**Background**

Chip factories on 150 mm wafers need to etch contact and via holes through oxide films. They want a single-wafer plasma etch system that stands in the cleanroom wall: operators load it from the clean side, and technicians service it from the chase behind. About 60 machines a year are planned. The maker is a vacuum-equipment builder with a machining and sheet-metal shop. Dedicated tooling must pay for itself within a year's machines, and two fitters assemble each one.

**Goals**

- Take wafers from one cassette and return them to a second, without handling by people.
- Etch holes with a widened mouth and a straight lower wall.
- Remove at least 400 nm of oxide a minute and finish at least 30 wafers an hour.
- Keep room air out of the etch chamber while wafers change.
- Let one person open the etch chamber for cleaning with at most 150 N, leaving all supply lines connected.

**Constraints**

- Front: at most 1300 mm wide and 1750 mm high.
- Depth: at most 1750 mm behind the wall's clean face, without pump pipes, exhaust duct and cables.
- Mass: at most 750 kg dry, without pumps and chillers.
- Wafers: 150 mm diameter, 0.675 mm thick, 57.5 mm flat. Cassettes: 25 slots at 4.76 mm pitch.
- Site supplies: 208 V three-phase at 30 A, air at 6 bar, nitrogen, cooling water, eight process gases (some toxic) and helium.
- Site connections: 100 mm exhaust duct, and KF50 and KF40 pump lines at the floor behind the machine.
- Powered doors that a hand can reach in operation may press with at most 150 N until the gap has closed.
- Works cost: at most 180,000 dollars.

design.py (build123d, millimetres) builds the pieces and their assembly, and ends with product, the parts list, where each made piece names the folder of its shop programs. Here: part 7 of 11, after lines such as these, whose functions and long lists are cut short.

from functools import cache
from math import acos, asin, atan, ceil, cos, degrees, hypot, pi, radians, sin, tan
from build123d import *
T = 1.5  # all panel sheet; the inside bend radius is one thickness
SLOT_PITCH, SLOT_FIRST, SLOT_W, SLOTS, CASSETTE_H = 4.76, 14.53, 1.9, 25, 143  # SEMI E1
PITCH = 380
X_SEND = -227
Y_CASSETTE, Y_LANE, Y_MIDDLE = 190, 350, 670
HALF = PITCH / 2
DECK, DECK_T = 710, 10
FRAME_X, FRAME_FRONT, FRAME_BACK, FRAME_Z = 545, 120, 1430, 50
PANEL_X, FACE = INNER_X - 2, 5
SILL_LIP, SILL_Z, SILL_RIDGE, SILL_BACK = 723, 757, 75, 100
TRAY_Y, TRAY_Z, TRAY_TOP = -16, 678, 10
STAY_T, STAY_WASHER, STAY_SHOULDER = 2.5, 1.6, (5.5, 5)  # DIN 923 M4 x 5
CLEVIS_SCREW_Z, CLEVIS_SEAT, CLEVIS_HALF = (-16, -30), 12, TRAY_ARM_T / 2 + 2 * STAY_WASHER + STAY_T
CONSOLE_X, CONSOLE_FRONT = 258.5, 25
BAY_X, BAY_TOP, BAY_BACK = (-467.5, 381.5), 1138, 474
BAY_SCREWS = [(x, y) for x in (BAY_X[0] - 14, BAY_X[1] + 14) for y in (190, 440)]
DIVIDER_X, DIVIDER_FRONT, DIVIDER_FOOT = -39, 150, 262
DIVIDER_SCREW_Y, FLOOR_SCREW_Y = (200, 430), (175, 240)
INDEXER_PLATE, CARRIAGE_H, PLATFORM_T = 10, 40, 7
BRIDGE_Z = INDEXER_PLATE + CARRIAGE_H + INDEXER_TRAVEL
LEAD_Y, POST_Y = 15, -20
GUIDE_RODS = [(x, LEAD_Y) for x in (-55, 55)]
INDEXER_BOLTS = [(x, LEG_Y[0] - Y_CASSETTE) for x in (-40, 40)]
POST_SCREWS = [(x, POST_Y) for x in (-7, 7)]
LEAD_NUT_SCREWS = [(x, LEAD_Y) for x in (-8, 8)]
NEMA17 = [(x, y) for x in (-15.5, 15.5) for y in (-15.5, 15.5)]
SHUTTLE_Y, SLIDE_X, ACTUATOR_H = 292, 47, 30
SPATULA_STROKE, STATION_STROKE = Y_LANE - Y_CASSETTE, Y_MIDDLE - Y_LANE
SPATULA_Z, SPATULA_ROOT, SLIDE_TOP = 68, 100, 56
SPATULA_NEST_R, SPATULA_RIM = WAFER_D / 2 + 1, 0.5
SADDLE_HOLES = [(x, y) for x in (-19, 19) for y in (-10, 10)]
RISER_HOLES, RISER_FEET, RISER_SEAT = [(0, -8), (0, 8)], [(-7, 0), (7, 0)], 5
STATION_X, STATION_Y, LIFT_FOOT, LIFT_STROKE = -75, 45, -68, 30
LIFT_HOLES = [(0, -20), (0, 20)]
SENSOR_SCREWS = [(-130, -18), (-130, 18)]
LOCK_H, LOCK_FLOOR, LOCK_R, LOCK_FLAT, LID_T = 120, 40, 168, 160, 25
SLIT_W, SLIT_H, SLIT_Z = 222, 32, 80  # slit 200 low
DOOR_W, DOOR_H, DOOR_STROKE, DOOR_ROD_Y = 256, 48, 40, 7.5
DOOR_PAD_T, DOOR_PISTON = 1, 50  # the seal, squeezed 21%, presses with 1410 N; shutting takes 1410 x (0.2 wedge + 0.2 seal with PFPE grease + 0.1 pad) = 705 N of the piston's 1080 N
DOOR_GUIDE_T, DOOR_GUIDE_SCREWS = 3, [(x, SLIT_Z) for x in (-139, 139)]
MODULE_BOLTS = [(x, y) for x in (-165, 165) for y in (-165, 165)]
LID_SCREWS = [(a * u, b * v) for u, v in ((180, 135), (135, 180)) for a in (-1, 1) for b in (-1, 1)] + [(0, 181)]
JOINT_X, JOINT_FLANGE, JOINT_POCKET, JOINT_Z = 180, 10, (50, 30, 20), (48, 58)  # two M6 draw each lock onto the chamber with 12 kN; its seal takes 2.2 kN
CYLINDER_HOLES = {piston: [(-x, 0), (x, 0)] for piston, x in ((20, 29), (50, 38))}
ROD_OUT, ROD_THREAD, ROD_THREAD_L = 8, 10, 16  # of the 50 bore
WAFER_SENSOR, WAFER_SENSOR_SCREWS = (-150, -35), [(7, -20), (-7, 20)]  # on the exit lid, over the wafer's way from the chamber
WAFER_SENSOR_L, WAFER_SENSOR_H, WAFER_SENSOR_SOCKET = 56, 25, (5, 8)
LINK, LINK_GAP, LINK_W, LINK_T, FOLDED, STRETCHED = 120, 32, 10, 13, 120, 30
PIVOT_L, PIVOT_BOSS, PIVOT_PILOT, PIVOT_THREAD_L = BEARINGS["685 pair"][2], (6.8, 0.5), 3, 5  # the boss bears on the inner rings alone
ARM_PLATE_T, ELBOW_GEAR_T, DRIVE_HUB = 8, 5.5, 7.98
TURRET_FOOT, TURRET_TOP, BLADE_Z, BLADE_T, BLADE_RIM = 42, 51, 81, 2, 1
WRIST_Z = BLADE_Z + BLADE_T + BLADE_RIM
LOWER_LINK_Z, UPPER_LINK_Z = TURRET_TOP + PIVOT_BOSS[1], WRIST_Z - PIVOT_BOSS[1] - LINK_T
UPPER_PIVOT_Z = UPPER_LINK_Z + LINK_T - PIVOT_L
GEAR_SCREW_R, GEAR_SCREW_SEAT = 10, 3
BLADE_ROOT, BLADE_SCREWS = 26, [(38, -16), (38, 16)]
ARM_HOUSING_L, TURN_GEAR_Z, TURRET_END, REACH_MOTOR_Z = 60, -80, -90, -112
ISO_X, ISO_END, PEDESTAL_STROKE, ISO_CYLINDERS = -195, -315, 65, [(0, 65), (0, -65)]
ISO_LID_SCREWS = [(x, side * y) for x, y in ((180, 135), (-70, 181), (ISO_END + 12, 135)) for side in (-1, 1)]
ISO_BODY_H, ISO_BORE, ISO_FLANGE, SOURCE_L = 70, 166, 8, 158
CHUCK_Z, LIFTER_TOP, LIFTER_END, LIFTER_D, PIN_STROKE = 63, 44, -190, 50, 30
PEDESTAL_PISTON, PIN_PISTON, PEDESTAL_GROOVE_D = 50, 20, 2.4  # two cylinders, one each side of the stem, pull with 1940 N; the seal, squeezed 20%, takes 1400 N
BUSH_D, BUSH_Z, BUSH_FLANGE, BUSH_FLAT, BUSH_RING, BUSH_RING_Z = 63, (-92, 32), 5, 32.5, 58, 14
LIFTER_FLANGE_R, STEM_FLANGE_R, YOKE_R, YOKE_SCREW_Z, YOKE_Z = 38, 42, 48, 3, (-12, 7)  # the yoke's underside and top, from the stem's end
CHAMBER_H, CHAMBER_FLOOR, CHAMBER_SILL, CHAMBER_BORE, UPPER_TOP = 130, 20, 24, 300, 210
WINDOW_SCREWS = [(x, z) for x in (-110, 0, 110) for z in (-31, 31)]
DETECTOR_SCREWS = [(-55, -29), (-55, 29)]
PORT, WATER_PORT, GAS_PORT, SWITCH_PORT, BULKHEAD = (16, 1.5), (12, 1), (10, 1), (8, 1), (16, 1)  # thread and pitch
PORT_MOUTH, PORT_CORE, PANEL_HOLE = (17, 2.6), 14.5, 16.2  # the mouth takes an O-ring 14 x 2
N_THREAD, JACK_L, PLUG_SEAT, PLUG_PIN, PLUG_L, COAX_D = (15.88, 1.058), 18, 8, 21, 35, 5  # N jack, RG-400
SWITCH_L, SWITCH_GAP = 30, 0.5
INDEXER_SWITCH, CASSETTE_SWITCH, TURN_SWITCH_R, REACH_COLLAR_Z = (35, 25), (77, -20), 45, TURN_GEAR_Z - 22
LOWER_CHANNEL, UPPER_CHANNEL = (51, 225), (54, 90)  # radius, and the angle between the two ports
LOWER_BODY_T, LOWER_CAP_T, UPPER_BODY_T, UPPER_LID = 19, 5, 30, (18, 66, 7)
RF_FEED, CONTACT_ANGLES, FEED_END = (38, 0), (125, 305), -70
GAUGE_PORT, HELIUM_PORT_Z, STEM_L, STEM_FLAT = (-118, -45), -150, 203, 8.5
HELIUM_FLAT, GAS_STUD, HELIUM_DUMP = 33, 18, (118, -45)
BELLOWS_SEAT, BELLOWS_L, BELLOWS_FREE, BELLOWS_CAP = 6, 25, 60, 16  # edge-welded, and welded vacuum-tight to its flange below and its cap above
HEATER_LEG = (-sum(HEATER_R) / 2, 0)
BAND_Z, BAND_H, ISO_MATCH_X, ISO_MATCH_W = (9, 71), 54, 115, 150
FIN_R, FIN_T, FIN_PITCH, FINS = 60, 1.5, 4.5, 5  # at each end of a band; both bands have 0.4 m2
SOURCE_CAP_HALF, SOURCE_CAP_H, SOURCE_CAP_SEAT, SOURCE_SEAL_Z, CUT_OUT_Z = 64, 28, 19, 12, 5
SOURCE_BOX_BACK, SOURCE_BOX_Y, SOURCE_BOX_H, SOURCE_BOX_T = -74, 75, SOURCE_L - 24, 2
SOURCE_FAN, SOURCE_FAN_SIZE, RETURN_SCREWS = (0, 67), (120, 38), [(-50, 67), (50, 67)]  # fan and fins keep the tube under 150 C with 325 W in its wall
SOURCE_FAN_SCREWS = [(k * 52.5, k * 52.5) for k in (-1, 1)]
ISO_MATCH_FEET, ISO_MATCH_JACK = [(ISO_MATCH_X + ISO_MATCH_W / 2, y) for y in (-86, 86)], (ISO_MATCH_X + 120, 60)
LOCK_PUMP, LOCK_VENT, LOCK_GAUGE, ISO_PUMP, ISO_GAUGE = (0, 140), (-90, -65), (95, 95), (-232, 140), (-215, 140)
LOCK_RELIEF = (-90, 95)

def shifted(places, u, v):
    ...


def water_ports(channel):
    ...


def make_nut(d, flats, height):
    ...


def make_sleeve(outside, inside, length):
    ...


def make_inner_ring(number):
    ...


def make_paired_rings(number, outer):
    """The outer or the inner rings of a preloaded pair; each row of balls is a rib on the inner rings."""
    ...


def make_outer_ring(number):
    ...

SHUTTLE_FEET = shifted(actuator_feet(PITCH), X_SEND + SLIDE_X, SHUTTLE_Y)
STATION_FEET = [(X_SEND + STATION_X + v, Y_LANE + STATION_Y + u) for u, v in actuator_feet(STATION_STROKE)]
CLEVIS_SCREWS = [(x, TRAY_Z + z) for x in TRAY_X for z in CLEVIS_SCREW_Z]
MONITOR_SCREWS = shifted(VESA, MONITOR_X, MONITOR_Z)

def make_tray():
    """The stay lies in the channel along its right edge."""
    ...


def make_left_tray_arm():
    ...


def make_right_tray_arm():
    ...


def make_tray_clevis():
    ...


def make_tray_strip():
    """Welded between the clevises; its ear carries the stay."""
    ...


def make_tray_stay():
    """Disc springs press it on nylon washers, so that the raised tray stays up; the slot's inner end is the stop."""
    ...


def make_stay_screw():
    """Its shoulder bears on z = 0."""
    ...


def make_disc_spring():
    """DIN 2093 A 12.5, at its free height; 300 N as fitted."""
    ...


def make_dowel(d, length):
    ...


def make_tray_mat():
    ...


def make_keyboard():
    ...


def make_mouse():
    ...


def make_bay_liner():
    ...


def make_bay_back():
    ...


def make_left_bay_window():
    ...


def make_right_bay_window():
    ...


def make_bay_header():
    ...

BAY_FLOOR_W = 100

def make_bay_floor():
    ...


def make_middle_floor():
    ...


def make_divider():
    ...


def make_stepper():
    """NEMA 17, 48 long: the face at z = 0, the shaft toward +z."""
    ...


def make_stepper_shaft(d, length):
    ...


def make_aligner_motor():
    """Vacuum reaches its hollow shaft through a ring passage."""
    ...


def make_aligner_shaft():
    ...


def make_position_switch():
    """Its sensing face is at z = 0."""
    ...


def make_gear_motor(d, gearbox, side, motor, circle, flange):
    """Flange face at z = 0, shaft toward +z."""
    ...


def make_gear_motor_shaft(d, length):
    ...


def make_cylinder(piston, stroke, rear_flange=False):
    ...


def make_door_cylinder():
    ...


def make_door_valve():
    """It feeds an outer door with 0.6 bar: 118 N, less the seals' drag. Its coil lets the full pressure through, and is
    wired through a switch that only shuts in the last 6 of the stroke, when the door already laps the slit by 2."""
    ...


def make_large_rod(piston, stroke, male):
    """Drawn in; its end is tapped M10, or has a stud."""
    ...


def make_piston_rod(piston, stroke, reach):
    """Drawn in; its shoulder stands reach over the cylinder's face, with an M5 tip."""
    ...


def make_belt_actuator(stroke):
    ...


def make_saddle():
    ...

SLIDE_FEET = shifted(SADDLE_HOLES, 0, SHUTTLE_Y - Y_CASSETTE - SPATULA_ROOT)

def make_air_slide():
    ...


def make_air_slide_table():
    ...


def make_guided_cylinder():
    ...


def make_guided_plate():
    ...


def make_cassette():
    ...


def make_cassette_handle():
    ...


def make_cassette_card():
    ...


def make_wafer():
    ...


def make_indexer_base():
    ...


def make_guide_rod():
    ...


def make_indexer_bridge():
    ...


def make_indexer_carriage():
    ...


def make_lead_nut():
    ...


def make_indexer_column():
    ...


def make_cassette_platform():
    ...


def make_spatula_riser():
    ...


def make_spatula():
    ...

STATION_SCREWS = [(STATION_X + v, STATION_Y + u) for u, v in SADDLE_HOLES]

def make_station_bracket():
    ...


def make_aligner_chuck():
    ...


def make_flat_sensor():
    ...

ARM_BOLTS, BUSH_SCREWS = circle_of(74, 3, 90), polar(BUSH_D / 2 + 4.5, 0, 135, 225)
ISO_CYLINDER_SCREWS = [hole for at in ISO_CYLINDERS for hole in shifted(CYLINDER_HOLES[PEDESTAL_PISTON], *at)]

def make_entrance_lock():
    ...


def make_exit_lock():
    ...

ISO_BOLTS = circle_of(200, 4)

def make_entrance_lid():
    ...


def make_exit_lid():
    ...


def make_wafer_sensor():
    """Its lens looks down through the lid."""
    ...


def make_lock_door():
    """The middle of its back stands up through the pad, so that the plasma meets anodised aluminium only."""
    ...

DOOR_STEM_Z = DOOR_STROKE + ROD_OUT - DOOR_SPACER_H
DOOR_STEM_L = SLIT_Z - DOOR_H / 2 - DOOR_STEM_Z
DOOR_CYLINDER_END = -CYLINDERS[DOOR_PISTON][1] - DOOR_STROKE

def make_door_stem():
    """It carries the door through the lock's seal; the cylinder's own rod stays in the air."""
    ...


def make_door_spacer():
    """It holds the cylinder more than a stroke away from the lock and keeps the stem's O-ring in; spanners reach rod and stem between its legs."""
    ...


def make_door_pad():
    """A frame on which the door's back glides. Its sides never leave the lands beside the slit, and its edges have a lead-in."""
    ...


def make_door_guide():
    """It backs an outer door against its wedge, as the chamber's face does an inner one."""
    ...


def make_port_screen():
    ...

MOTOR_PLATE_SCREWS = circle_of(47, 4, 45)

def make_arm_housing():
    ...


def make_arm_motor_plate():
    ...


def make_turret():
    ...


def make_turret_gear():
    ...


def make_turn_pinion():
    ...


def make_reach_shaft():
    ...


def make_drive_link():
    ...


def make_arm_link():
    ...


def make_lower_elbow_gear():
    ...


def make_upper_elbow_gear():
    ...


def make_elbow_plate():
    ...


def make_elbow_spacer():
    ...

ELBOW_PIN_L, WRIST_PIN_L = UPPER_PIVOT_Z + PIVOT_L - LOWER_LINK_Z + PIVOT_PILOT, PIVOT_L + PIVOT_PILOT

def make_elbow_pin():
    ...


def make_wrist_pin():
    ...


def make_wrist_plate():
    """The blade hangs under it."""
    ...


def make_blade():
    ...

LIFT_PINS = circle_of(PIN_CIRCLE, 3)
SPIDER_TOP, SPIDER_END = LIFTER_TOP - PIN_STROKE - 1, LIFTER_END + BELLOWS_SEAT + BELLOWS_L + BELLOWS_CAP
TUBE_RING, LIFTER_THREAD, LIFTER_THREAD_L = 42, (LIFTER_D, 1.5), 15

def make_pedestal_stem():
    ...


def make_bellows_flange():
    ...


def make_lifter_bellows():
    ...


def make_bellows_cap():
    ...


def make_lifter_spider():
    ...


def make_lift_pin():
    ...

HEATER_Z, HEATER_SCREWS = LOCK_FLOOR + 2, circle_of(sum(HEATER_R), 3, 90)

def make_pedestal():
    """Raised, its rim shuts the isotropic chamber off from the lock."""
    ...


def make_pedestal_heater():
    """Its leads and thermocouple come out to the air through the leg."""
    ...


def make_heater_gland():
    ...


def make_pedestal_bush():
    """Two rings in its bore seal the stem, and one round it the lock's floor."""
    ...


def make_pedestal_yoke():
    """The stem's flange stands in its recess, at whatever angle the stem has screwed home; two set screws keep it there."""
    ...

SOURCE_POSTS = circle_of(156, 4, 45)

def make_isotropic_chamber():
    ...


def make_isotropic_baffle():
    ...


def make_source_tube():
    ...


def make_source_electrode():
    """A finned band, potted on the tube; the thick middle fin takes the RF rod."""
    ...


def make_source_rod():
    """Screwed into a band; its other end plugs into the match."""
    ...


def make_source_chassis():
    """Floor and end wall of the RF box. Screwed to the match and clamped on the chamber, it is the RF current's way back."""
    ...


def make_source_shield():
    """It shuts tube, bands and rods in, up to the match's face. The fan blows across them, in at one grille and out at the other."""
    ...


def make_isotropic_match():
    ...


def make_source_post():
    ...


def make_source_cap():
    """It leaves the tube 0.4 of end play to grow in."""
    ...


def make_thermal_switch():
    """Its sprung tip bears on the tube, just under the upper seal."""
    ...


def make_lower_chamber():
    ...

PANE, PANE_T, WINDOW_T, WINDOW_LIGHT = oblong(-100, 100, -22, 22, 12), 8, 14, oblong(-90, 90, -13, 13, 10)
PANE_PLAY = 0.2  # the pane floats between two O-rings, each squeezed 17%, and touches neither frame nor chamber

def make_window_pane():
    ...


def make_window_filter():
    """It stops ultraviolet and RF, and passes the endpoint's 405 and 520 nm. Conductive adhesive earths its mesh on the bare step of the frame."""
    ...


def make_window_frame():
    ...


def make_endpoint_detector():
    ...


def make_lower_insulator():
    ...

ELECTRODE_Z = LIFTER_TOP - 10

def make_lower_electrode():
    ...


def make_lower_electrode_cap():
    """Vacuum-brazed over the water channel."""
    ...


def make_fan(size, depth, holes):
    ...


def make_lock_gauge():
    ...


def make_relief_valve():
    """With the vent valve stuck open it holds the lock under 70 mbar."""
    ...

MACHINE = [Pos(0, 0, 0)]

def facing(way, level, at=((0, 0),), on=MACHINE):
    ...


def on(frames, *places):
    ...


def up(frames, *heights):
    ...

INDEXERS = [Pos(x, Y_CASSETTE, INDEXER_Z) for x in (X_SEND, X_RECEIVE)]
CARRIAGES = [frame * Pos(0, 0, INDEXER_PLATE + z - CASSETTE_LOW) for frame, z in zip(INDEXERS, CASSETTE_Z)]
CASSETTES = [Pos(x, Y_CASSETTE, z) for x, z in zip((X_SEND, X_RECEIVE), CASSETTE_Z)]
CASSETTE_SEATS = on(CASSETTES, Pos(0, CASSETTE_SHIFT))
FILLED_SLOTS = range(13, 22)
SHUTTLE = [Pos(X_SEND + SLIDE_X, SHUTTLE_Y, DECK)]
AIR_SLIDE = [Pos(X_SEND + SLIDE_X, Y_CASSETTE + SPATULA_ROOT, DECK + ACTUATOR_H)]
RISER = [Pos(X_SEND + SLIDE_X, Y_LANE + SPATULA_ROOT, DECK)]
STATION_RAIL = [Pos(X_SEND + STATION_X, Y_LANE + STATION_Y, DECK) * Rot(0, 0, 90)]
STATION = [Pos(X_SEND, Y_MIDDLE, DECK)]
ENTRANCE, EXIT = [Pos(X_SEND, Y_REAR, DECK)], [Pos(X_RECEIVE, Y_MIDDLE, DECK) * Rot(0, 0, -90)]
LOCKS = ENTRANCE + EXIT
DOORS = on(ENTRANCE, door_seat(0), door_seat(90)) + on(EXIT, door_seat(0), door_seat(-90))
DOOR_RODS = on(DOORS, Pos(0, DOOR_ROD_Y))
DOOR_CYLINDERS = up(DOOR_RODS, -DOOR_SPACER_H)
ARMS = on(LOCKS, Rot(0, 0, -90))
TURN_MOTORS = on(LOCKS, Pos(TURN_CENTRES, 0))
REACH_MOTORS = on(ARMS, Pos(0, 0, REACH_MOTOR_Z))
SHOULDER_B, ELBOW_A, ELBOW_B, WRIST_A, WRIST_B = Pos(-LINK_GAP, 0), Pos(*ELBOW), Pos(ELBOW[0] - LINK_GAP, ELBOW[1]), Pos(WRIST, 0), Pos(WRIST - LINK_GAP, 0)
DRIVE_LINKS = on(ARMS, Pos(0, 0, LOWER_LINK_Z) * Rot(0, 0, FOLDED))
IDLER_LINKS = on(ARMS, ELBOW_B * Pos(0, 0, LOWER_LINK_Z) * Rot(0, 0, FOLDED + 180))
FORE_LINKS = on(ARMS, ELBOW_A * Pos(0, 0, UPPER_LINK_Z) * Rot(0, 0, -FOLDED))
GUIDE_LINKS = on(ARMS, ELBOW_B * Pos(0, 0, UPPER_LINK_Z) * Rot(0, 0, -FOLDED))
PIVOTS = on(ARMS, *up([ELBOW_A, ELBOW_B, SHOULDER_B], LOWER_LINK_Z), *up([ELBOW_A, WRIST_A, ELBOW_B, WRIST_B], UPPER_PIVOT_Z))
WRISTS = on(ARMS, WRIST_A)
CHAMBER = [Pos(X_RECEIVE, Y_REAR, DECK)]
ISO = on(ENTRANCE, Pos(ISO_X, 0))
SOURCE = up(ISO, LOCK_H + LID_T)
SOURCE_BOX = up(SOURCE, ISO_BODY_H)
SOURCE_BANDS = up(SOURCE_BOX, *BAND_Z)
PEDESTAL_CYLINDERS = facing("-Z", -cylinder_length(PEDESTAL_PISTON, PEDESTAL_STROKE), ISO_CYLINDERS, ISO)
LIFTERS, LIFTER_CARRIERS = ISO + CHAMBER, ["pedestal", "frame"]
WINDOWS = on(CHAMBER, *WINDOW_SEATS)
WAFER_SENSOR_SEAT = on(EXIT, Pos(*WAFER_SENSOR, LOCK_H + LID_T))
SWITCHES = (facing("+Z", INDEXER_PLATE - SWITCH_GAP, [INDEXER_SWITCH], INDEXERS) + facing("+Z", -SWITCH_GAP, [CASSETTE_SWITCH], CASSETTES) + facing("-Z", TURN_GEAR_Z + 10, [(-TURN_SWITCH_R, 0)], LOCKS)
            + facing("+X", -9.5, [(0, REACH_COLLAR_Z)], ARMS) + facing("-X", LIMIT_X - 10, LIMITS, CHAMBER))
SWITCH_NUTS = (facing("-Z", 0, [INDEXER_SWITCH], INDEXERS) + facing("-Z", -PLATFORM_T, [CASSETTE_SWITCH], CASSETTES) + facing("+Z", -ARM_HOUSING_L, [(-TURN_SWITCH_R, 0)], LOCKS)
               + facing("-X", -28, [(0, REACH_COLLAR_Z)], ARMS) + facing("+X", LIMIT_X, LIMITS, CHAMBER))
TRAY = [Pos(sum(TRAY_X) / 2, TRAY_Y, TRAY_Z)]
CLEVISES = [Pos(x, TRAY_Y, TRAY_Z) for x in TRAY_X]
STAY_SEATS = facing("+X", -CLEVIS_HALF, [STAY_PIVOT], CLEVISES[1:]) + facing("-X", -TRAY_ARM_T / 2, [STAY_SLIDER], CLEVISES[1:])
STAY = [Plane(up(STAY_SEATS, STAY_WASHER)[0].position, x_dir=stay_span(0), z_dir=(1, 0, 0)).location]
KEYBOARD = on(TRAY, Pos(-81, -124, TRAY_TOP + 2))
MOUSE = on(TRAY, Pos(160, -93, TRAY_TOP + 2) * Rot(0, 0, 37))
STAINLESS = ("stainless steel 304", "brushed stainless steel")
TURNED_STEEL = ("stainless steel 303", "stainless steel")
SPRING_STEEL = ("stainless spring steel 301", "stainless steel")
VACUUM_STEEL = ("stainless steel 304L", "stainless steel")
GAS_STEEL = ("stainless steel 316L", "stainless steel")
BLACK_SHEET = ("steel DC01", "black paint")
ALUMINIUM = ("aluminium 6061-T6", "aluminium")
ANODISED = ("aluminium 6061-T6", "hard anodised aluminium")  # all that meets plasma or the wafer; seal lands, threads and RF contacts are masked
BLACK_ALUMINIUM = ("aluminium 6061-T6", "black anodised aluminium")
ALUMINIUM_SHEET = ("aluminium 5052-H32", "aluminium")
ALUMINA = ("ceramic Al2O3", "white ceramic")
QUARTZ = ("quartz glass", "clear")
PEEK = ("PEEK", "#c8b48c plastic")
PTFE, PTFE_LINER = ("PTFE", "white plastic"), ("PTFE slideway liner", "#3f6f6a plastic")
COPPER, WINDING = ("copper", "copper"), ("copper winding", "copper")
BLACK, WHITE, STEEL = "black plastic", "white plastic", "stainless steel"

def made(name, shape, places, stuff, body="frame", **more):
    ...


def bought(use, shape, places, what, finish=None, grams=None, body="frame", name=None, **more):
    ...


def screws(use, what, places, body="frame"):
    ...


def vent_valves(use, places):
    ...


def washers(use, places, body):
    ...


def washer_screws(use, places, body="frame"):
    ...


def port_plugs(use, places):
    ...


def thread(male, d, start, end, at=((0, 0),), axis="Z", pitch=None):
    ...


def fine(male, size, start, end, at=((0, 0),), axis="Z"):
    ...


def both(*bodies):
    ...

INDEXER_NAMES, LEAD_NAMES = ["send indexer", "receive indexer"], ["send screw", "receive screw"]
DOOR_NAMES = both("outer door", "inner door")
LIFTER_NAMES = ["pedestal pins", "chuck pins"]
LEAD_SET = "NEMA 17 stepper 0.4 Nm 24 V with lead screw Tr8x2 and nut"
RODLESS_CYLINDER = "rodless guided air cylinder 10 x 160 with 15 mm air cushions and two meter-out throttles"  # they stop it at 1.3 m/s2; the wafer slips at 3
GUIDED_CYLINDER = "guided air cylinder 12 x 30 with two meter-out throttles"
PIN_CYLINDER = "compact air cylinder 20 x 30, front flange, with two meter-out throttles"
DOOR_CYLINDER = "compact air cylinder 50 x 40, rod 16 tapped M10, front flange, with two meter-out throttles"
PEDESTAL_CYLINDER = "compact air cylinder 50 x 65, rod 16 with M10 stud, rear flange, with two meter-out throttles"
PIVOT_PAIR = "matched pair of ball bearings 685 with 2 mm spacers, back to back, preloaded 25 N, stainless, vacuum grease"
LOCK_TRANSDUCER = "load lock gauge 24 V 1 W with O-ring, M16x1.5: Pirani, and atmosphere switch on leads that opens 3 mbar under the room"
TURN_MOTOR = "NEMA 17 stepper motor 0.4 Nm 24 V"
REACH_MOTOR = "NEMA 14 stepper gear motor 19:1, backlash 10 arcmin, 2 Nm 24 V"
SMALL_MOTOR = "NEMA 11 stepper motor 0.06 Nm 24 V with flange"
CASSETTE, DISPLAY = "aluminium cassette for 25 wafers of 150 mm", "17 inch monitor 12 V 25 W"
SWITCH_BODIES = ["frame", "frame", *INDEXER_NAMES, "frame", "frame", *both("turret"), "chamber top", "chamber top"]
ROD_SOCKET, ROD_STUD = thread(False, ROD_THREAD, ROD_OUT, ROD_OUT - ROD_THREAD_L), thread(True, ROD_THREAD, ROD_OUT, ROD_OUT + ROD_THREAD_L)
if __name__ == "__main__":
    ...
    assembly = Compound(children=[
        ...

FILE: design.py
        *screws("Monitor screw", "ISO4762 M4x45", facing("+Y", CONSOLE_FRONT + T, MONITOR_SCREWS)),  # Cap screw M4x45
        *made("Tray clevis", make_tray_clevis(), CLEVISES, STAINLESS),  # Tray clevis
        *screws("Clevis screw", "ISO4762 M4x22", facing("-Y", FACE - CLEVIS_SEAT, CLEVIS_SCREWS)),  # Cap screw M4x22
        *bought("Tray pin", make_dowel(6, 20), facing("-X", CLEVIS_HALF, on=CLEVISES[:1]) + facing("+X", -CLEVIS_HALF, on=CLEVISES[1:]), "ISO2338 6x20", name="Dowel 6x20"),  # Dowel 6x20
        *made("Tray", make_tray(), TRAY, STAINLESS, "tray"),  # Tray
        *made("Left tray arm", make_left_tray_arm(), CLEVISES[:1], STAINLESS, "tray"),  # Left tray arm
        *made("Right tray arm", make_right_tray_arm(), CLEVISES[1:], STAINLESS, "tray"),  # Right tray arm
        *made("Tray mat", make_tray_mat(), up(TRAY, TRAY_TOP), ("rubber NBR", "black rubber"), "tray"),  # Tray mat
        *made("Tray strip", make_tray_strip(), TRAY, STAINLESS),  # Tray strip
        *made("Tray stay", make_tray_stay(), STAY, STAINLESS, "tray stay"),  # Tray stay
        *washers("Stay washer", STAY_SEATS, ["frame", "tray"]),  # Washer M6
        *bought("Disc spring", make_disc_spring(), up(STAY_SEATS, STAY_WASHER + STAY_T), "disc spring DIN 2093 A 12.5", STEEL, 0.5, ["frame", "tray"], material=SPRING_STEEL[0], flexible=True),  # Disc spring
        *bought("Stay screw", make_stay_screw(), STAY_SEATS, "slotted shoulder screw DIN 923 M4 x 5", "zinc steel", 2.5, ["frame", "tray"],
                material="free-cutting steel 11SMnPb30", threads=thread(True, 4, 0, -6)),  # Stay screw
        *bought("Keyboard", make_keyboard(), KEYBOARD, "compact keyboard 5 V", WHITE, 400, "tray"),  # Keyboard
        *bought("Mouse", make_mouse(), MOUSE, "mouse 5 V", WHITE, 80, "tray"),  # Mouse

        *made("Bay liner", make_bay_liner(), MACHINE, BLACK_SHEET),  # Bay liner
        *screws("Bay screw", "ISO7380 M5x10", facing("+Z", DECK + T, BAY_SCREWS)),  # Button screw M5x10
        *made("Bay back", make_bay_back(), [Pos(0, BAY_BACK)], BLACK_SHEET),  # Bay back
        *made("Left bay window", make_left_bay_window(), [Pos(0, BAY_BACK)], ("acrylic", "#1c1c1e plastic")),  # Left bay window
        *made("Right bay window", make_right_bay_window(), [Pos(0, BAY_BACK)], ("acrylic", "#1c1c1e plastic")),  # Right bay window
        *made("Bay header", make_bay_header(), [Pos(0, DIVIDER_FRONT, BAY_TOP - T)], BLACK_SHEET),  # Bay header
        *made("Bay floor", make_bay_floor(), [Pos(x, (FRAME_FRONT + BAY_BACK) / 2, SILL_Z) for x in (BAY_X[0] + T, BAY_X[1] - T - BAY_FLOOR_W)], BLACK_SHEET),  # Bay floor
        *made("Divider", make_divider(), [Pos(DIVIDER_X, 0)], ("aluminium 6061-T6", "grey paint")),  # Divider
        *made("Middle floor", make_middle_floor(), [Pos(DIVIDER_X, 0, SILL_Z)], BLACK_SHEET),  # Middle floor
        *screws("Divider screw", "ISO7380 M4x10", facing("+Z", BAY_TOP, [(DIVIDER_X, y) for y in DIVIDER_SCREW_Y]) + facing("-Z", SILL_Z - T, [(DIVIDER_X, y) for y in FLOOR_SCREW_Y])),  # Button screw M4x10

        *made("Indexer base", make_indexer_base(), INDEXERS, ALUMINIUM, threads=fine(False, SWITCH_PORT, 0, INDEXER_PLATE, [INDEXER_SWITCH])),  # Indexer base
        *screws("Indexer bolt", "ISO4762 M6x20", facing("+Z", INDEXER_PLATE, INDEXER_BOLTS, INDEXERS)),  # Cap screw M6x20
        *bought("Indexer motor", make_stepper(), on(INDEXERS, Pos(0, LEAD_Y)), LEAD_SET, "black paint", 340, threads=thread(False, 3, 0, -6, NEMA17)),  # Indexer motor
        *bought("Indexer screw", make_stepper_shaft(8, BRIDGE_Z + 8), on(INDEXERS, Pos(0, LEAD_Y)), LEAD_SET, STEEL, 90, LEAD_NAMES),  # Indexer screw
        *screws("Indexer motor screw", "ISO4762 M3x10", facing("+Z", 6, shifted(NEMA17, 0, LEAD_Y), INDEXERS)),  # Cap screw M3x10
        *bought("Guide rod", make_guide_rod(), facing("+Z", INDEXER_PLATE, GUIDE_RODS, INDEXERS), "hardened shaft 12 h6 x 165, both ends tapped M6", STEEL, 140,
                threads=thread(False, 6, 0, 14) + thread(False, 6, BRIDGE_Z - INDEXER_PLATE, BRIDGE_Z - INDEXER_PLATE - 14)),  # Guide rod
        *screws("Rod foot screw", "ISO4762 M6x20", facing("-Z", 0, GUIDE_RODS, INDEXERS)),  # Cap screw M6x20
        *made("Indexer bridge", make_indexer_bridge(), up(INDEXERS, BRIDGE_Z), ALUMINIUM),  # Indexer bridge
        *screws("Rod head screw", "ISO4762 M6x20", facing("+Z", BRIDGE_Z + INDEXER_PLATE, GUIDE_RODS, INDEXERS)),  # Cap screw M6x20

        *made("Indexer carriage", make_indexer_carriage(), CARRIAGES, ALUMINIUM, INDEXER_NAMES),  # Indexer carriage
        *bought("Ball bush", make_sleeve(21, 12.04, 30), facing("+Z", 5, GUIDE_RODS, CARRIAGES), "linear ball bush 12 x 21 x 30", STEEL, 32, INDEXER_NAMES),  # Ball bush
        *bought("Indexer nut", make_lead_nut(), on(CARRIAGES, Pos(0, LEAD_Y, 8)), LEAD_SET, "brass", 12, INDEXER_NAMES),  # Indexer nut
        *screws("Indexer nut screw", "ISO4762 M3x10", facing("-Z", 4.5, LEAD_NUT_SCREWS, CARRIAGES), INDEXER_NAMES),  # Cap screw M3x10
        *made("Indexer column", make_indexer_column(), on(CARRIAGES, Pos(0, POST_Y, CARRIAGE_H)), ALUMINIUM, INDEXER_NAMES),  # Indexer column
        *screws("Column screw", "ISO4762 M5x30", facing("-Z", CARRIAGE_H - 20, POST_SCREWS, CARRIAGES), INDEXER_NAMES),  # Cap screw M5x30
        *made("Cassette platform", make_cassette_platform(), CASSETTES, BLACK_ALUMINIUM, INDEXER_NAMES, threads=fine(False, SWITCH_PORT, -PLATFORM_T, 0, [CASSETTE_SWITCH])),  # Cassette platform
        *screws("Platform screw", "ISO10642 M4x12", facing("+Z", 0, POST_SCREWS, CASSETTES), INDEXER_NAMES),  # Countersunk screw M4x12
        *bought("Cassette", make_cassette(), CASSETTE_SEATS, CASSETTE, "aluminium", 520, INDEXER_NAMES),  # Cassette
        *bought("Cassette handle", make_cassette_handle(), up(CASSETTE_SEATS, CASSETTE_H), CASSETTE, BLACK, 35, INDEXER_NAMES),  # Cassette handle
        *bought("Cassette card", make_cassette_card(), up(CASSETTE_SEATS, CASSETTE_H), CASSETTE, "#c81e1e plastic", 8, INDEXER_NAMES),  # Cassette card
        *bought("Wafer", make_wafer(), up(CASSETTES, *[SLOT_FIRST - SLOT_W / 2 + k * SLOT_PITCH for k in FILLED_SLOTS]),
                "silicon wafer 150 mm", "#2a2c34 plastic", 27, INDEXER_NAMES, material="crystal silicon", prop=True),  # Wafer

        *bought("Shuttle actuator", make_belt_actuator(PITCH), SHUTTLE, "belt actuator, stroke 380, stepper 24 V", "aluminium", 1500),  # Shuttle actuator
        *bought("Shuttle saddle", make_saddle(), SHUTTLE, "belt actuator, stroke 380, stepper 24 V", STEEL, 120, "shuttle", threads=thread(False, 4, ACTUATOR_H, ACTUATOR_H - 6, SADDLE_HOLES)),  # Shuttle saddle
        *bought("Station actuator", make_belt_actuator(STATION_STROKE), STATION_RAIL, "belt actuator, stroke 320, stepper 24 V", "aluminium", 1400),  # Station actuator
        *bought("Station saddle", make_saddle(), on(STATION_RAIL, Pos(STATION_STROKE, 0)), "belt actuator, stroke 320, stepper 24 V", STEEL, 120, "station", threads=thread(False, 4, ACTUATOR_H, ACTUATOR_H - 6, SADDLE_HOLES)),  # Station saddle
        *screws("Actuator screw", "ISO4762 M4x12", facing("+Z", DECK + 4, SHUTTLE_FEET + STATION_FEET)),  # Cap screw M4x12
        *bought("Air slide", make_air_slide(), AIR_SLIDE, RODLESS_CYLINDER, "aluminium", 260, "shuttle"),  # Air slide
        *screws("Air slide screw", "ISO7380 M4x10", facing("+Z", 4, SLIDE_FEET, AIR_SLIDE), "shuttle"),  # Button screw M4x10
        *bought("Air slide table", make_air_slide_table(), up(RISER, ACTUATOR_H), RODLESS_CYLINDER, STEEL, 40, "spatula", threads=thread(False, 3, SLIDE_TOP - ACTUATOR_H, 20, RISER_FEET)),  # Air slide table
        *made("Spatula riser", make_spatula_riser(), up(RISER, SLIDE_TOP), ALUMINIUM, "spatula"),  # Spatula riser
        *made("Spatula", make_spatula(), [Pos(X_SEND, Y_LANE, DECK + SPATULA_Z)], SPRING_STEEL, "spatula"),  # Spatula
        *screws("Riser screw", "ISO4762 M3x10", facing("+Z", SLIDE_TOP + RISER_SEAT, RISER_FEET, RISER), "spatula"),  # Cap screw M3x10
        *screws("Spatula screw", "ISO7380 M3x8", facing("+Z", SPATULA_Z + SPATULA_RIM, RISER_HOLES, RISER), "spatula"),  # Button screw M3x8
        *made("Station bracket", make_station_bracket(), STATION, ALUMINIUM_SHEET, "station"),  # Station bracket
        *screws("Station screw", "ISO7380 M4x8", facing("+Z", ACTUATOR_H + 3, STATION_SCREWS, STATION), "station"),  # Button screw M4x8
        *bought("Lift cylinder", make_guided_cylinder(), up(STATION, LIFT_FOOT), GUIDED_CYLINDER, "aluminium", 220, "station", threads=thread(False, 4, 0, 8, LIFT_HOLES)),  # Lift cylinder
        *screws("Lift cylinder screw", "ISO7380 M4x10", facing("-Z", LIFT_FOOT - 3, LIFT_HOLES, STATION), "station"),  # Button screw M4x10
        *bought("Lift plate", make_guided_plate(), up(STATION, LIFT_FOOT), GUIDED_CYLINDER, STEEL, 90, "aligner lift", threads=thread(False, 3, -LIFT_FOOT, 61, LIFT_HOLES)),  # Lift plate
        *bought("Aligner motor", make_aligner_motor(), up(STATION, 32), "hollow-shaft " + SMALL_MOTOR, "black paint", 110, "aligner lift"),  # Aligner motor
        *screws("Aligner motor screw", "ISO7380 M3x8", facing("+Z", 3, LIFT_HOLES, STATION), "aligner lift"),  # Button screw M3x8
        *bought("Aligner shaft", make_aligner_shaft(), up(STATION, 32), "hollow-shaft " + SMALL_MOTOR, STEEL, 5, "aligner"),  # Aligner shaft
        *made("Aligner chuck", make_aligner_chuck(), up(STATION, 33), PEEK, "aligner"),  # Aligner chuck
        *screws("Aligner set screw", "ISO4026 M3x5", facing("+X", 7, [(0, 37)], STATION), "aligner"),  # Set screw M3x5
        *bought("Flat sensor", make_flat_sensor(), STATION, "fork light curtain for wafer edges 24 V, with stand", BLACK, 160),  # Flat sensor
        *screws("Sensor screw", "ISO4762 M4x12", facing("+Z", 4, SENSOR_SCREWS, STATION)),  # Cap screw M4x12
        *bought("Position switch", make_position_switch(), SWITCHES, "inductive switch M8x1, all metals, 24 V", STEEL, 12, SWITCH_BODIES, threads=fine(True, SWITCH_PORT, 0, -SWITCH_L)),  # Position switch
        *bought("Switch nut", make_nut(8, 13, 4), SWITCH_NUTS, "ISO4035 M8x1", STEEL, body=SWITCH_BODIES, name="Thin nut M8x1"),  # Thin nut M8x1

        *made("Entrance lock", make_entrance_lock(), ENTRANCE, ANODISED),  # Entrance lock
        *made("Exit lock", make_exit_lock(), EXIT, ANODISED),  # Exit lock
        *screws("Module bolt", "ISO4762 M8x25", facing("-Z", -DECK_T, MODULE_BOLTS, LOCKS + CHAMBER)),  # Cap screw M8x25
        *screws("Joint screw", "ISO4762 M6x20", [place for door, z in zip(DOORS[1::2], JOINT_Z) for place in facing("+Y", JOINT_FLANGE, [(-JOINT_X, z), (JOINT_X, z)], [door])]),  # Cap screw M6x20
        *made("Entrance lid", make_entrance_lid(), up(ENTRANCE, LOCK_H), ANODISED, threads=fine(False, PORT, LID_T - PORT_MOUTH[1], LID_T / 2, [ISO_GAUGE])),  # Entrance lid
        *made("Exit lid", make_exit_lid(), up(EXIT, LOCK_H), ("acrylic", "clear")),  # Exit lid
        *screws("Lid screw", "ISO4762 M5x30", facing("+Z", LOCK_H + LID_T - 5, ISO_LID_SCREWS, ENTRANCE)),  # Cap screw M5x30
        *washer_screws("Exit lid screw", facing("+Z", LOCK_H + LID_T, LID_SCREWS, EXIT)),  # Washer screw M6x50
        *bought("Wafer sensor", make_wafer_sensor(), WAFER_SENSOR_SEAT, "reflex light sensor with background suppression 24 V", BLACK, 60),  # Wafer sensor
        *screws("Wafer sensor screw", "ISO4762 M5x30", facing("+Z", WAFER_SENSOR_H - 5, WAFER_SENSOR_SCREWS, WAFER_SENSOR_SEAT)),  # Cap screw M5x30
        *made("Lock door", make_lock_door(), up(DOORS, SLIT_Z), ANODISED, DOOR_NAMES, threads=thread(False, 5, -DOOR_H / 2, 12 - DOOR_H / 2, [(0, DOOR_ROD_Y)])),  # Lock door
        *made("Door pad", make_door_pad(), up(DOORS, SLIT_Z), PTFE_LINER, DOOR_NAMES),  # Door pad
        *made("Door guide", make_door_guide(), DOORS[::2], VACUUM_STEEL),  # Door guide
        *made("Door stem", make_door_stem(), up(DOOR_RODS, DOOR_STEM_Z), TURNED_STEEL, DOOR_NAMES, threads=thread(True, ROD_THREAD, 0, -13) + thread(True, 5, DOOR_STEM_L, DOOR_STEM_L + 9)),  # Door stem
        *made("Door spacer", make_door_spacer(), DOOR_RODS, ALUMINIUM),  # Door spacer
        *bought("Door cylinder", make_door_cylinder(), DOOR_CYLINDERS, DOOR_CYLINDER, "aluminium", 630, threads=thread(False, 8, DOOR_CYLINDER_END, DOOR_CYLINDER_END + 12)),  # Door cylinder
        *bought("Door rod", make_large_rod(DOOR_PISTON, DOOR_STROKE, False), up(DOOR_CYLINDERS, DOOR_STROKE), DOOR_CYLINDER, STEEL, 145, DOOR_NAMES, threads=ROD_SOCKET),  # Door rod
        *bought("Door valve", make_door_valve(), facing("-Z", DOOR_CYLINDER_END, on=DOOR_CYLINDERS[::2]), "two-pressure air valve, M8 stud: 0.6 bar, line pressure with its solenoid on, 24 V 1 W", "aluminium", 90,
                threads=thread(True, 8, 0, -10)),  # Door valve
        *screws("Door cylinder screw", "ISO4762 M6x80", facing("-Z", -8, CYLINDER_HOLES[DOOR_PISTON], DOOR_CYLINDERS)),  # Cap screw M6x80
        *screws("Door guide screw", "ISO4762 M5x12", facing("-Y", -DOOR_GUIDE_T, DOOR_GUIDE_SCREWS, DOORS[::2])),  # Cap screw M5x12
        *made("Port screen", make_port_screen(), facing("+Z", LOCK_FLOOR - 2, [LOCK_PUMP], LOCKS), VACUUM_STEEL),  # Port screen
        *vent_valves("Vent valve", facing("+Z", 0, [LOCK_VENT], LOCKS)),  # Vent valve
        *bought("Lock gauge", make_lock_gauge(), facing("+Z", 0, [LOCK_GAUGE], LOCKS), LOCK_TRANSDUCER, STEEL, 170, threads=fine(True, PORT, 0, 12)),  # Lock gauge
        *bought("Relief valve", make_relief_valve(), facing("+Z", 0, [LOCK_RELIEF], LOCKS), "vacuum-tight relief valve, opens at 30 mbar, with O-ring, M16x1.5", STEEL, 80, threads=fine(True, PORT, 0, 12)),  # Relief valve

        *made("Arm housing", make_arm_housing(), LOCKS, ALUMINIUM),  # Arm housing
        *screws("Arm housing screw", "ISO4762 M5x16", facing("-Z", -8, ARM_BOLTS, LOCKS)),  # Cap screw M5x16
        *bought("Turret seal", make_sleeve(38, 28, 7), up(LOCKS, 1), "FKM shaft seal 28 x 38 x 7", "black rubber", 7, material="rubber FKM"),  # Turret seal
        *bought("Turret outer ring", make_outer_ring("6805"), up(LOCKS, -7, -ARM_HOUSING_L), "BEARING 6805"),  # Turret outer ring
        *bought("Turret inner ring", make_inner_ring("6805"), up(LOCKS, -7, -ARM_HOUSING_L), "BEARING 6805", body=both("turret")),  # Turret inner ring
        *made("Arm motor plate", make_arm_motor_plate(), up(LOCKS, -ARM_HOUSING_L), ALUMINIUM),  # Arm motor plate
        *screws("Motor plate screw", "ISO4762 M4x12", facing("-Z", -ARM_HOUSING_L - 5, MOTOR_PLATE_SCREWS, LOCKS)),  # Cap screw M4x12
        *bought("Turn motor", make_stepper(), facing("-Z", -ARM_HOUSING_L, on=TURN_MOTORS), TURN_MOTOR, "black paint", 340, threads=thread(False, 3, 0, -6, NEMA17)),  # Turn motor
        *screws("Turn motor screw", "ISO4762 M3x10", facing("-Z", -ARM_HOUSING_L - 5, NEMA17, TURN_MOTORS)),  # Cap screw M3x10
        *bought("Turn motor shaft", make_stepper_shaft(5, 28), facing("-Z", -ARM_HOUSING_L, on=TURN_MOTORS), TURN_MOTOR, STEEL, 25, both("pinion")),  # Turn motor shaft
        *made("Turn pinion", make_turn_pinion(), up(TURN_MOTORS, TURN_GEAR_Z), TURNED_STEEL, both("pinion")),  # Turn pinion
        *screws("Pinion set screw", "ISO4026 M3x5", facing("+X", 7.5, [(0, TURN_GEAR_Z - 4)], TURN_MOTORS), both("pinion")),  # Set screw M3x5
        *made("Turret", make_turret(), ARMS, TURNED_STEEL, both("turret"), threads=thread(False, 4, TURRET_TOP - PIVOT_PILOT, TURRET_FOOT, [(-LINK_GAP, 0)])),  # Turret
        *made("Turret gear", make_turret_gear(), up(ARMS, TURN_GEAR_Z), ANODISED, both("turret")),  # Turret gear
        *screws("Turret set screw", "ISO4026 M5x8", facing("+X", 20, [(0, TURN_GEAR_Z - 5)], ARMS), both("turret")),  # Set screw M5x8
        *bought("Reach motor", make_gear_motor(32, 36, 35, 34, 47, 56), REACH_MOTORS, REACH_MOTOR, "black paint", 380, both("turret")),  # Reach motor
        *screws("Reach motor screw", "ISO4762 M3x10", facing("-Z", -5, MOTOR_PLATE_SCREWS, REACH_MOTORS), both("turret")),  # Cap screw M3x10
        *bought("Reach seal", make_sleeve(14, 8, 4), up(ARMS, TURRET_TOP - 10), "FKM shaft seal 8 x 14 x 4", "black rubber", 1, both("turret"), material="rubber FKM"),  # Reach seal
        *bought("Reach outer ring", make_outer_ring("688"), up(ARMS, TURRET_TOP - 5, TURRET_END), "BEARING 688", body=both("turret")),  # Reach outer ring
        *bought("Reach inner ring", make_inner_ring("688"), up(ARMS, TURRET_TOP - 5, TURRET_END), "BEARING 688", body=both("drive link")),  # Reach inner ring
        *bought("Reach motor shaft", make_gear_motor_shaft(6, 16), REACH_MOTORS, REACH_MOTOR, STEEL, 15, both("drive link")),  # Reach motor shaft
        *made("Reach shaft", make_reach_shaft(), ARMS, TURNED_STEEL, both("drive link")),  # Reach shaft
        *screws("Reach set screw", "ISO4026 M3x5", facing("+X", 7.5, [(0, REACH_COLLAR_Z)], ARMS), both("drive link")),  # Set screw M3x5
        *made("Drive link", make_drive_link(), DRIVE_LINKS, ALUMINIUM, both("drive link")),  # Drive link
        *screws("Link set screw", "ISO4026 M3x5", facing("-X", -8.5, [(0, LINK_T / 2)], DRIVE_LINKS), both("drive link")),  # Set screw M3x5
        *made("Arm link", make_arm_link(), [p for links in zip(IDLER_LINKS, FORE_LINKS, GUIDE_LINKS) for p in links], ALUMINIUM, both("idler link", "fore link", "guide link")),  # Arm link
        *made("Lower elbow gear", make_lower_elbow_gear(), up(IDLER_LINKS, LINK_T), TURNED_STEEL, both("idler link")),  # Lower elbow gear
        *made("Upper elbow gear", make_upper_elbow_gear(), facing("-Z", 0, on=FORE_LINKS), PEEK, both("fore link")),  # Upper elbow gear
        *screws("Lower gear screw", "ISO7380 M3x8", facing("+Z", LINK_T + GEAR_SCREW_SEAT, [(GEAR_SCREW_R, 0)], IDLER_LINKS), both("idler link")),  # Button screw M3x8
        *screws("Upper gear screw", "ISO7380 M3x8", facing("-Z", -GEAR_SCREW_SEAT, [(GEAR_SCREW_R, 0)], FORE_LINKS), both("fore link")),  # Button screw M3x8
        *bought("Pivot outer ring", make_paired_rings("685 pair", True), PIVOTS, PIVOT_PAIR, STEEL, 3, both("drive link", "idler link", "idler link", "fore link", "fore link", "guide link", "guide link")),  # Pivot outer ring
        *bought("Pivot inner ring", make_paired_rings("685 pair", False), PIVOTS, PIVOT_PAIR, STEEL, 1.5, both("elbow", "elbow", "turret", "elbow", "blade", "elbow", "blade")),  # Pivot inner ring
        *made("Elbow plate", make_elbow_plate(), up(on(ARMS, ELBOW_A), TURRET_TOP - ARM_PLATE_T), TURNED_STEEL, both("elbow"), threads=thread(False, 4, ARM_PLATE_T - PIVOT_PILOT, 0, [(0, 0), (-LINK_GAP, 0)])),  # Elbow plate
        *made("Elbow spacer", make_elbow_spacer(), up(on(ARMS, ELBOW_A, ELBOW_B), LOWER_LINK_Z + PIVOT_L), TURNED_STEEL, both("elbow")),  # Elbow spacer
        *made("Elbow pin", make_elbow_pin(), up(on(ARMS, ELBOW_A, ELBOW_B), UPPER_PIVOT_Z + PIVOT_L), TURNED_STEEL, both("elbow"), threads=thread(True, 4, -ELBOW_PIN_L, -ELBOW_PIN_L - PIVOT_THREAD_L)),  # Elbow pin
        *made("Wrist pin", make_wrist_pin(), on(ARMS, *up([SHOULDER_B], LOWER_LINK_Z + PIVOT_L), *facing("-Z", UPPER_PIVOT_Z, on=[WRIST_A, WRIST_B])), TURNED_STEEL, both("turret", "blade", "blade"),
              threads=thread(True, 4, -WRIST_PIN_L, -WRIST_PIN_L - PIVOT_THREAD_L)),  # Wrist pin
        *made("Wrist plate", make_wrist_plate(), up(WRISTS, WRIST_Z), ALUMINIUM, both("blade"), threads=thread(False, 4, PIVOT_PILOT, ARM_PLATE_T, [(0, 0), (-LINK_GAP, 0)])),  # Wrist plate
        *made("Blade", make_blade(), up(WRISTS, BLADE_Z), ANODISED, both("blade")),  # Blade
        *screws("Blade screw", "ISO7380 M3x8", facing("-Z", BLADE_Z, BLADE_SCREWS, WRISTS), both("blade")),  # Button screw M3x8

        *made("Pedestal bush", make_pedestal_bush(), ISO, PEEK),  # Pedestal bush
        *screws("Pedestal bush screw", "ISO4762 M4x12", facing("-Z", -BUSH_FLANGE, BUSH_SCREWS, ISO)),  # Cap screw M4x12
        *made("Pedestal stem", make_pedestal_stem(), ISO, ANODISED, "pedestal", threads=fine(True, LIFTER_THREAD, LIFTER_TOP - 10, LIFTER_TOP)),  # Pedestal stem
        *made("Pedestal", make_pedestal(), ISO, ANODISED, "pedestal", threads=fine(False, LIFTER_THREAD, LIFTER_TOP - 10, LIFTER_TOP)),  # Pedestal
        *bought("Pedestal heater", make_pedestal_heater(), ISO, "sheathed ring heater 208 V 400 W with thermocouple, thermostat and thermal fuse", STEEL, 300, "pedestal", material="stainless steel 316L"),  # Pedestal heater
        *screws("Heater screw", "ISO10642 M4x12", facing("-Z", HEATER_Z, HEATER_SCREWS, ISO), "pedestal"),  # Countersunk screw M4x12
        *bought("Heater gland", make_heater_gland(), on(ISO, Pos(*HEATER_LEG) * Rot(0, 0, 90)), "sliding vacuum feedthrough for a rod of 8, FKM seals, M16x1.5", STEEL, 50, threads=fine(True, PORT, 0, 12)),  # Heater gland
        *made("Pedestal yoke", make_pedestal_yoke(), up(ISO, LIFTER_END), ALUMINIUM, "pedestal"),  # Pedestal yoke
        *screws("Yoke screw", "ISO4026 M5x8", facing("+X", STEM_FLANGE_R + 8, [(0, LIFTER_END + YOKE_SCREW_Z)], on(ISO, Rot(0, 0, 0), Rot(0, 0, 180))), "pedestal"),  # Set screw M5x8
        *bought("Pedestal cylinder", make_cylinder(PEDESTAL_PISTON, PEDESTAL_STROKE, True), PEDESTAL_CYLINDERS, PEDESTAL_CYLINDER, "aluminium", 780),  # Pedestal cylinder
        *bought("Pedestal rod", make_large_rod(PEDESTAL_PISTON, PEDESTAL_STROKE, True), up(PEDESTAL_CYLINDERS, PEDESTAL_STROKE), PEDESTAL_CYLINDER, STEEL, 195, "pedestal", threads=ROD_STUD),  # Pedestal rod
        *screws("Pedestal cylinder screw", "ISO4762 M6x20", facing("-Z", -8, ISO_CYLINDER_SCREWS, ISO)),  # Cap screw M6x20
        *made("Lifter spider", make_lifter_spider(), LIFTERS, PEEK, LIFTER_NAMES, threads=thread(False, 5, SPIDER_END, SPIDER_END + 11) + thread(False, 3, SPIDER_TOP, SPIDER_TOP - 6, LIFT_PINS)),  # Lifter spider
        *made("Bellows flange", make_bellows_flange(), up(LIFTERS, LIFTER_END), GAS_STEEL, LIFTER_CARRIERS),  # Bellows flange
        *made("Lifter bellows", make_lifter_bellows(), up(LIFTERS, LIFTER_END + BELLOWS_SEAT), GAS_STEEL, LIFTER_CARRIERS),  # Lifter bellows
        *made("Bellows cap", make_bellows_cap(), up(LIFTERS, SPIDER_END - BELLOWS_CAP), GAS_STEEL, LIFTER_NAMES, threads=thread(True, 5, BELLOWS_CAP, BELLOWS_CAP + 9)),  # Bellows cap
        *made("Lift pin", make_lift_pin(), facing("+Z", SPIDER_TOP, LIFT_PINS, LIFTERS), GAS_STEEL, LIFTER_NAMES, threads=thread(True, 3, 0, -6)),  # Lift pin
        *bought("Pin cylinder", make_cylinder(PIN_PISTON, PIN_STROKE), up(LIFTERS, LIFTER_END), PIN_CYLINDER, "aluminium", 170, LIFTER_CARRIERS),  # Pin cylinder
        *bought("Pin rod", make_piston_rod(PIN_PISTON, PIN_STROKE, BELLOWS_SEAT + BELLOWS_L), up(LIFTERS, LIFTER_END), PIN_CYLINDER, STEEL, 30, LIFTER_NAMES, threads=thread(True, 5, BELLOWS_SEAT + BELLOWS_L, BELLOWS_SEAT + BELLOWS_L + 9)),  # Pin rod
        *screws("Pin cylinder screw", "ISO4762 M5x16", facing("-Z", LIFTER_END - 8, CYLINDER_HOLES[PIN_PISTON], LIFTERS), LIFTER_CARRIERS),  # Cap screw M5x16
        *made("Isotropic chamber", make_isotropic_chamber(), SOURCE, ANODISED),  # Isotropic chamber
        *screws("Isotropic screw", "ISO4762 M5x16", facing("+Z", ISO_FLANGE, ISO_BOLTS, SOURCE)),  # Cap screw M5x16
        *made("Isotropic baffle", make_isotropic_baffle(), SOURCE, ANODISED),  # Isotropic baffle
        *made("Source tube", make_source_tube(), up(SOURCE, ISO_BODY_H - 8), ALUMINA),  # Source tube

        *made("Source electrode", make_source_electrode(), SOURCE_BANDS, ALUMINIUM, threads=thread(False, 5, FIN_R, FIN_R - 9, [(0, BAND_H / 2)], "X")),  # Source electrode
        *made("Source rod", make_source_rod(), facing("-X", FIN_R, [(0, BAND_H / 2)], SOURCE_BANDS), COPPER, threads=thread(True, 5, 0, 5.5)),  # Source rod
        *made("Source chassis", make_source_chassis(), SOURCE_BOX, ALUMINIUM_SHEET),  # Source chassis
        *screws("Return screw", "ISO4762 M5x12", facing("-X", ISO_MATCH_X - SOURCE_BOX_T, RETURN_SCREWS, SOURCE_BOX)),  # Cap screw M5x12
        *made("Source shield", make_source_shield(), SOURCE_BOX, ALUMINIUM_SHEET),  # Source shield
        *bought("Source fan", make_fan(*SOURCE_FAN_SIZE, SOURCE_FAN_SCREWS), facing("-Y", -SOURCE_BOX_Y, [SOURCE_FAN], SOURCE_BOX), "fan 120 x 38, 65 l/s, 150 Pa, 24 V 12 W", BLACK, 290, material="PBT-GF30"),  # Source fan
        *screws("Source fan screw", "TAPPING 4.2x9.5", facing("+Y", SOURCE_BOX_T - SOURCE_BOX_Y, shifted(SOURCE_FAN_SCREWS, *SOURCE_FAN), SOURCE_BOX)),  # Tapping screw 4.2x9.5
        *bought("Source cut-out", make_thermal_switch(), facing("-Y", -SOURCE_CAP_HALF, [(0, SOURCE_BOX_H + CUT_OUT_Z)], SOURCE_BOX), "thermal switch with sprung probe, M6, with leads, opens at 160 C, 24 V", STEEL, 12,
                threads=thread(True, 6, 0, -8)),  # Source cut-out
        *bought("Isotropic match", make_isotropic_match(), SOURCE, "automatic RF match 13.56 MHz 650 W, 24 V", "aluminium", 3200,
                threads=fine(True, N_THREAD, 75, 75 + JACK_L, [ISO_MATCH_JACK], "Y") + thread(False, 5, ISO_MATCH_X, ISO_MATCH_X + 12, shifted(RETURN_SCREWS, 0, ISO_BODY_H), "X")),  # Isotropic match
        *screws("Isotropic match screw", "ISO4762 M5x12", facing("+Z", 3, ISO_MATCH_FEET, SOURCE)),  # Cap screw M5x12
        *bought("Source post", make_source_post(), facing("+Z", SOURCE_BOX_T, SOURCE_POSTS, SOURCE_BOX), "hexagon spacer 13 x 130, M6 stud, M5 socket", STEEL, 150,
                threads=thread(True, 6, 0, -10) + thread(False, 5, SOURCE_BOX_H - 2 * SOURCE_BOX_T, SOURCE_BOX_H - 2 * SOURCE_BOX_T - 14)),  # Source post
        *made("Source cap", make_source_cap(), up(SOURCE_BOX, SOURCE_BOX_H), ANODISED),  # Source cap
        *screws("Source cap screw", "ISO4762 M5x30", facing("+Z", SOURCE_BOX_H + SOURCE_CAP_SEAT, SOURCE_POSTS, SOURCE_BOX)),  # Cap screw M5x30
        *port_plugs("Port plug", facing("+Y", HALF - 1, [(ISO_PUMP[0], LOCK_H + LID_T / 2)], ENTRANCE)),  # Port plug

        *made("Lower chamber", make_lower_chamber(), CHAMBER, ANODISED, threads=fine(False, PORT, PORT_MOUTH[1], CHAMBER_SILL, [GAUGE_PORT, HELIUM_DUMP])),  # Lower chamber
        *vent_valves("Helium dump valve", facing("+Z", 0, [HELIUM_DUMP], CHAMBER)),  # Vent valve
        *made("Window pane", make_window_pane(), on(WINDOWS, Pos(0, -PANE_PLAY)), QUARTZ),  # Window pane
        *bought("Window filter", make_window_filter(), on(WINDOWS, Pos(0, -WINDOW_T)), "shielded window 194 x 40 x 1.5: polycarbonate, opaque under 390 nm, with wire mesh and silver edge", "clear", 18, material="PC"),  # Window filter
        *made("Window frame", make_window_frame(), WINDOWS, BLACK_ALUMINIUM),  # Window frame
        *screws("Window screw", "ISO4762 M4x22", facing("-Y", -WINDOW_T, WINDOW_SCREWS, WINDOWS)),  # Cap screw M4x22
        *bought("Endpoint detector", make_endpoint_detector(), WINDOWS[1:], "optical endpoint detector 405 and 520 nm, 15 V", "aluminium", 380),  # Endpoint detector
        *screws("Detector screw", "ISO4762 M4x12", facing("-Y", -18, DETECTOR_SCREWS, WINDOWS[1:])),  # Cap screw M4x12
        *made("Lower insulator", make_lower_insulator(), up(CHAMBER, CHAMBER_FLOOR), ALUMINA),  # Lower insulator
        *made("Lower electrode", make_lower_electrode(), up(CHAMBER, ELECTRODE_Z), ANODISED,
              threads=fine(False, LIFTER_THREAD, 0, 10) + fine(False, PORT, PORT_MOUTH[1], 10, water_ports(LOWER_CHANNEL)) + thread(False, 6, 0, LOWER_BODY_T, [RF_FEED])),  # Lower electrode
        *made("Lower electrode cap", make_lower_electrode_cap(), up(CHAMBER, ELECTRODE_Z + LOWER_BODY_T), ANODISED),  # Lower electrode cap
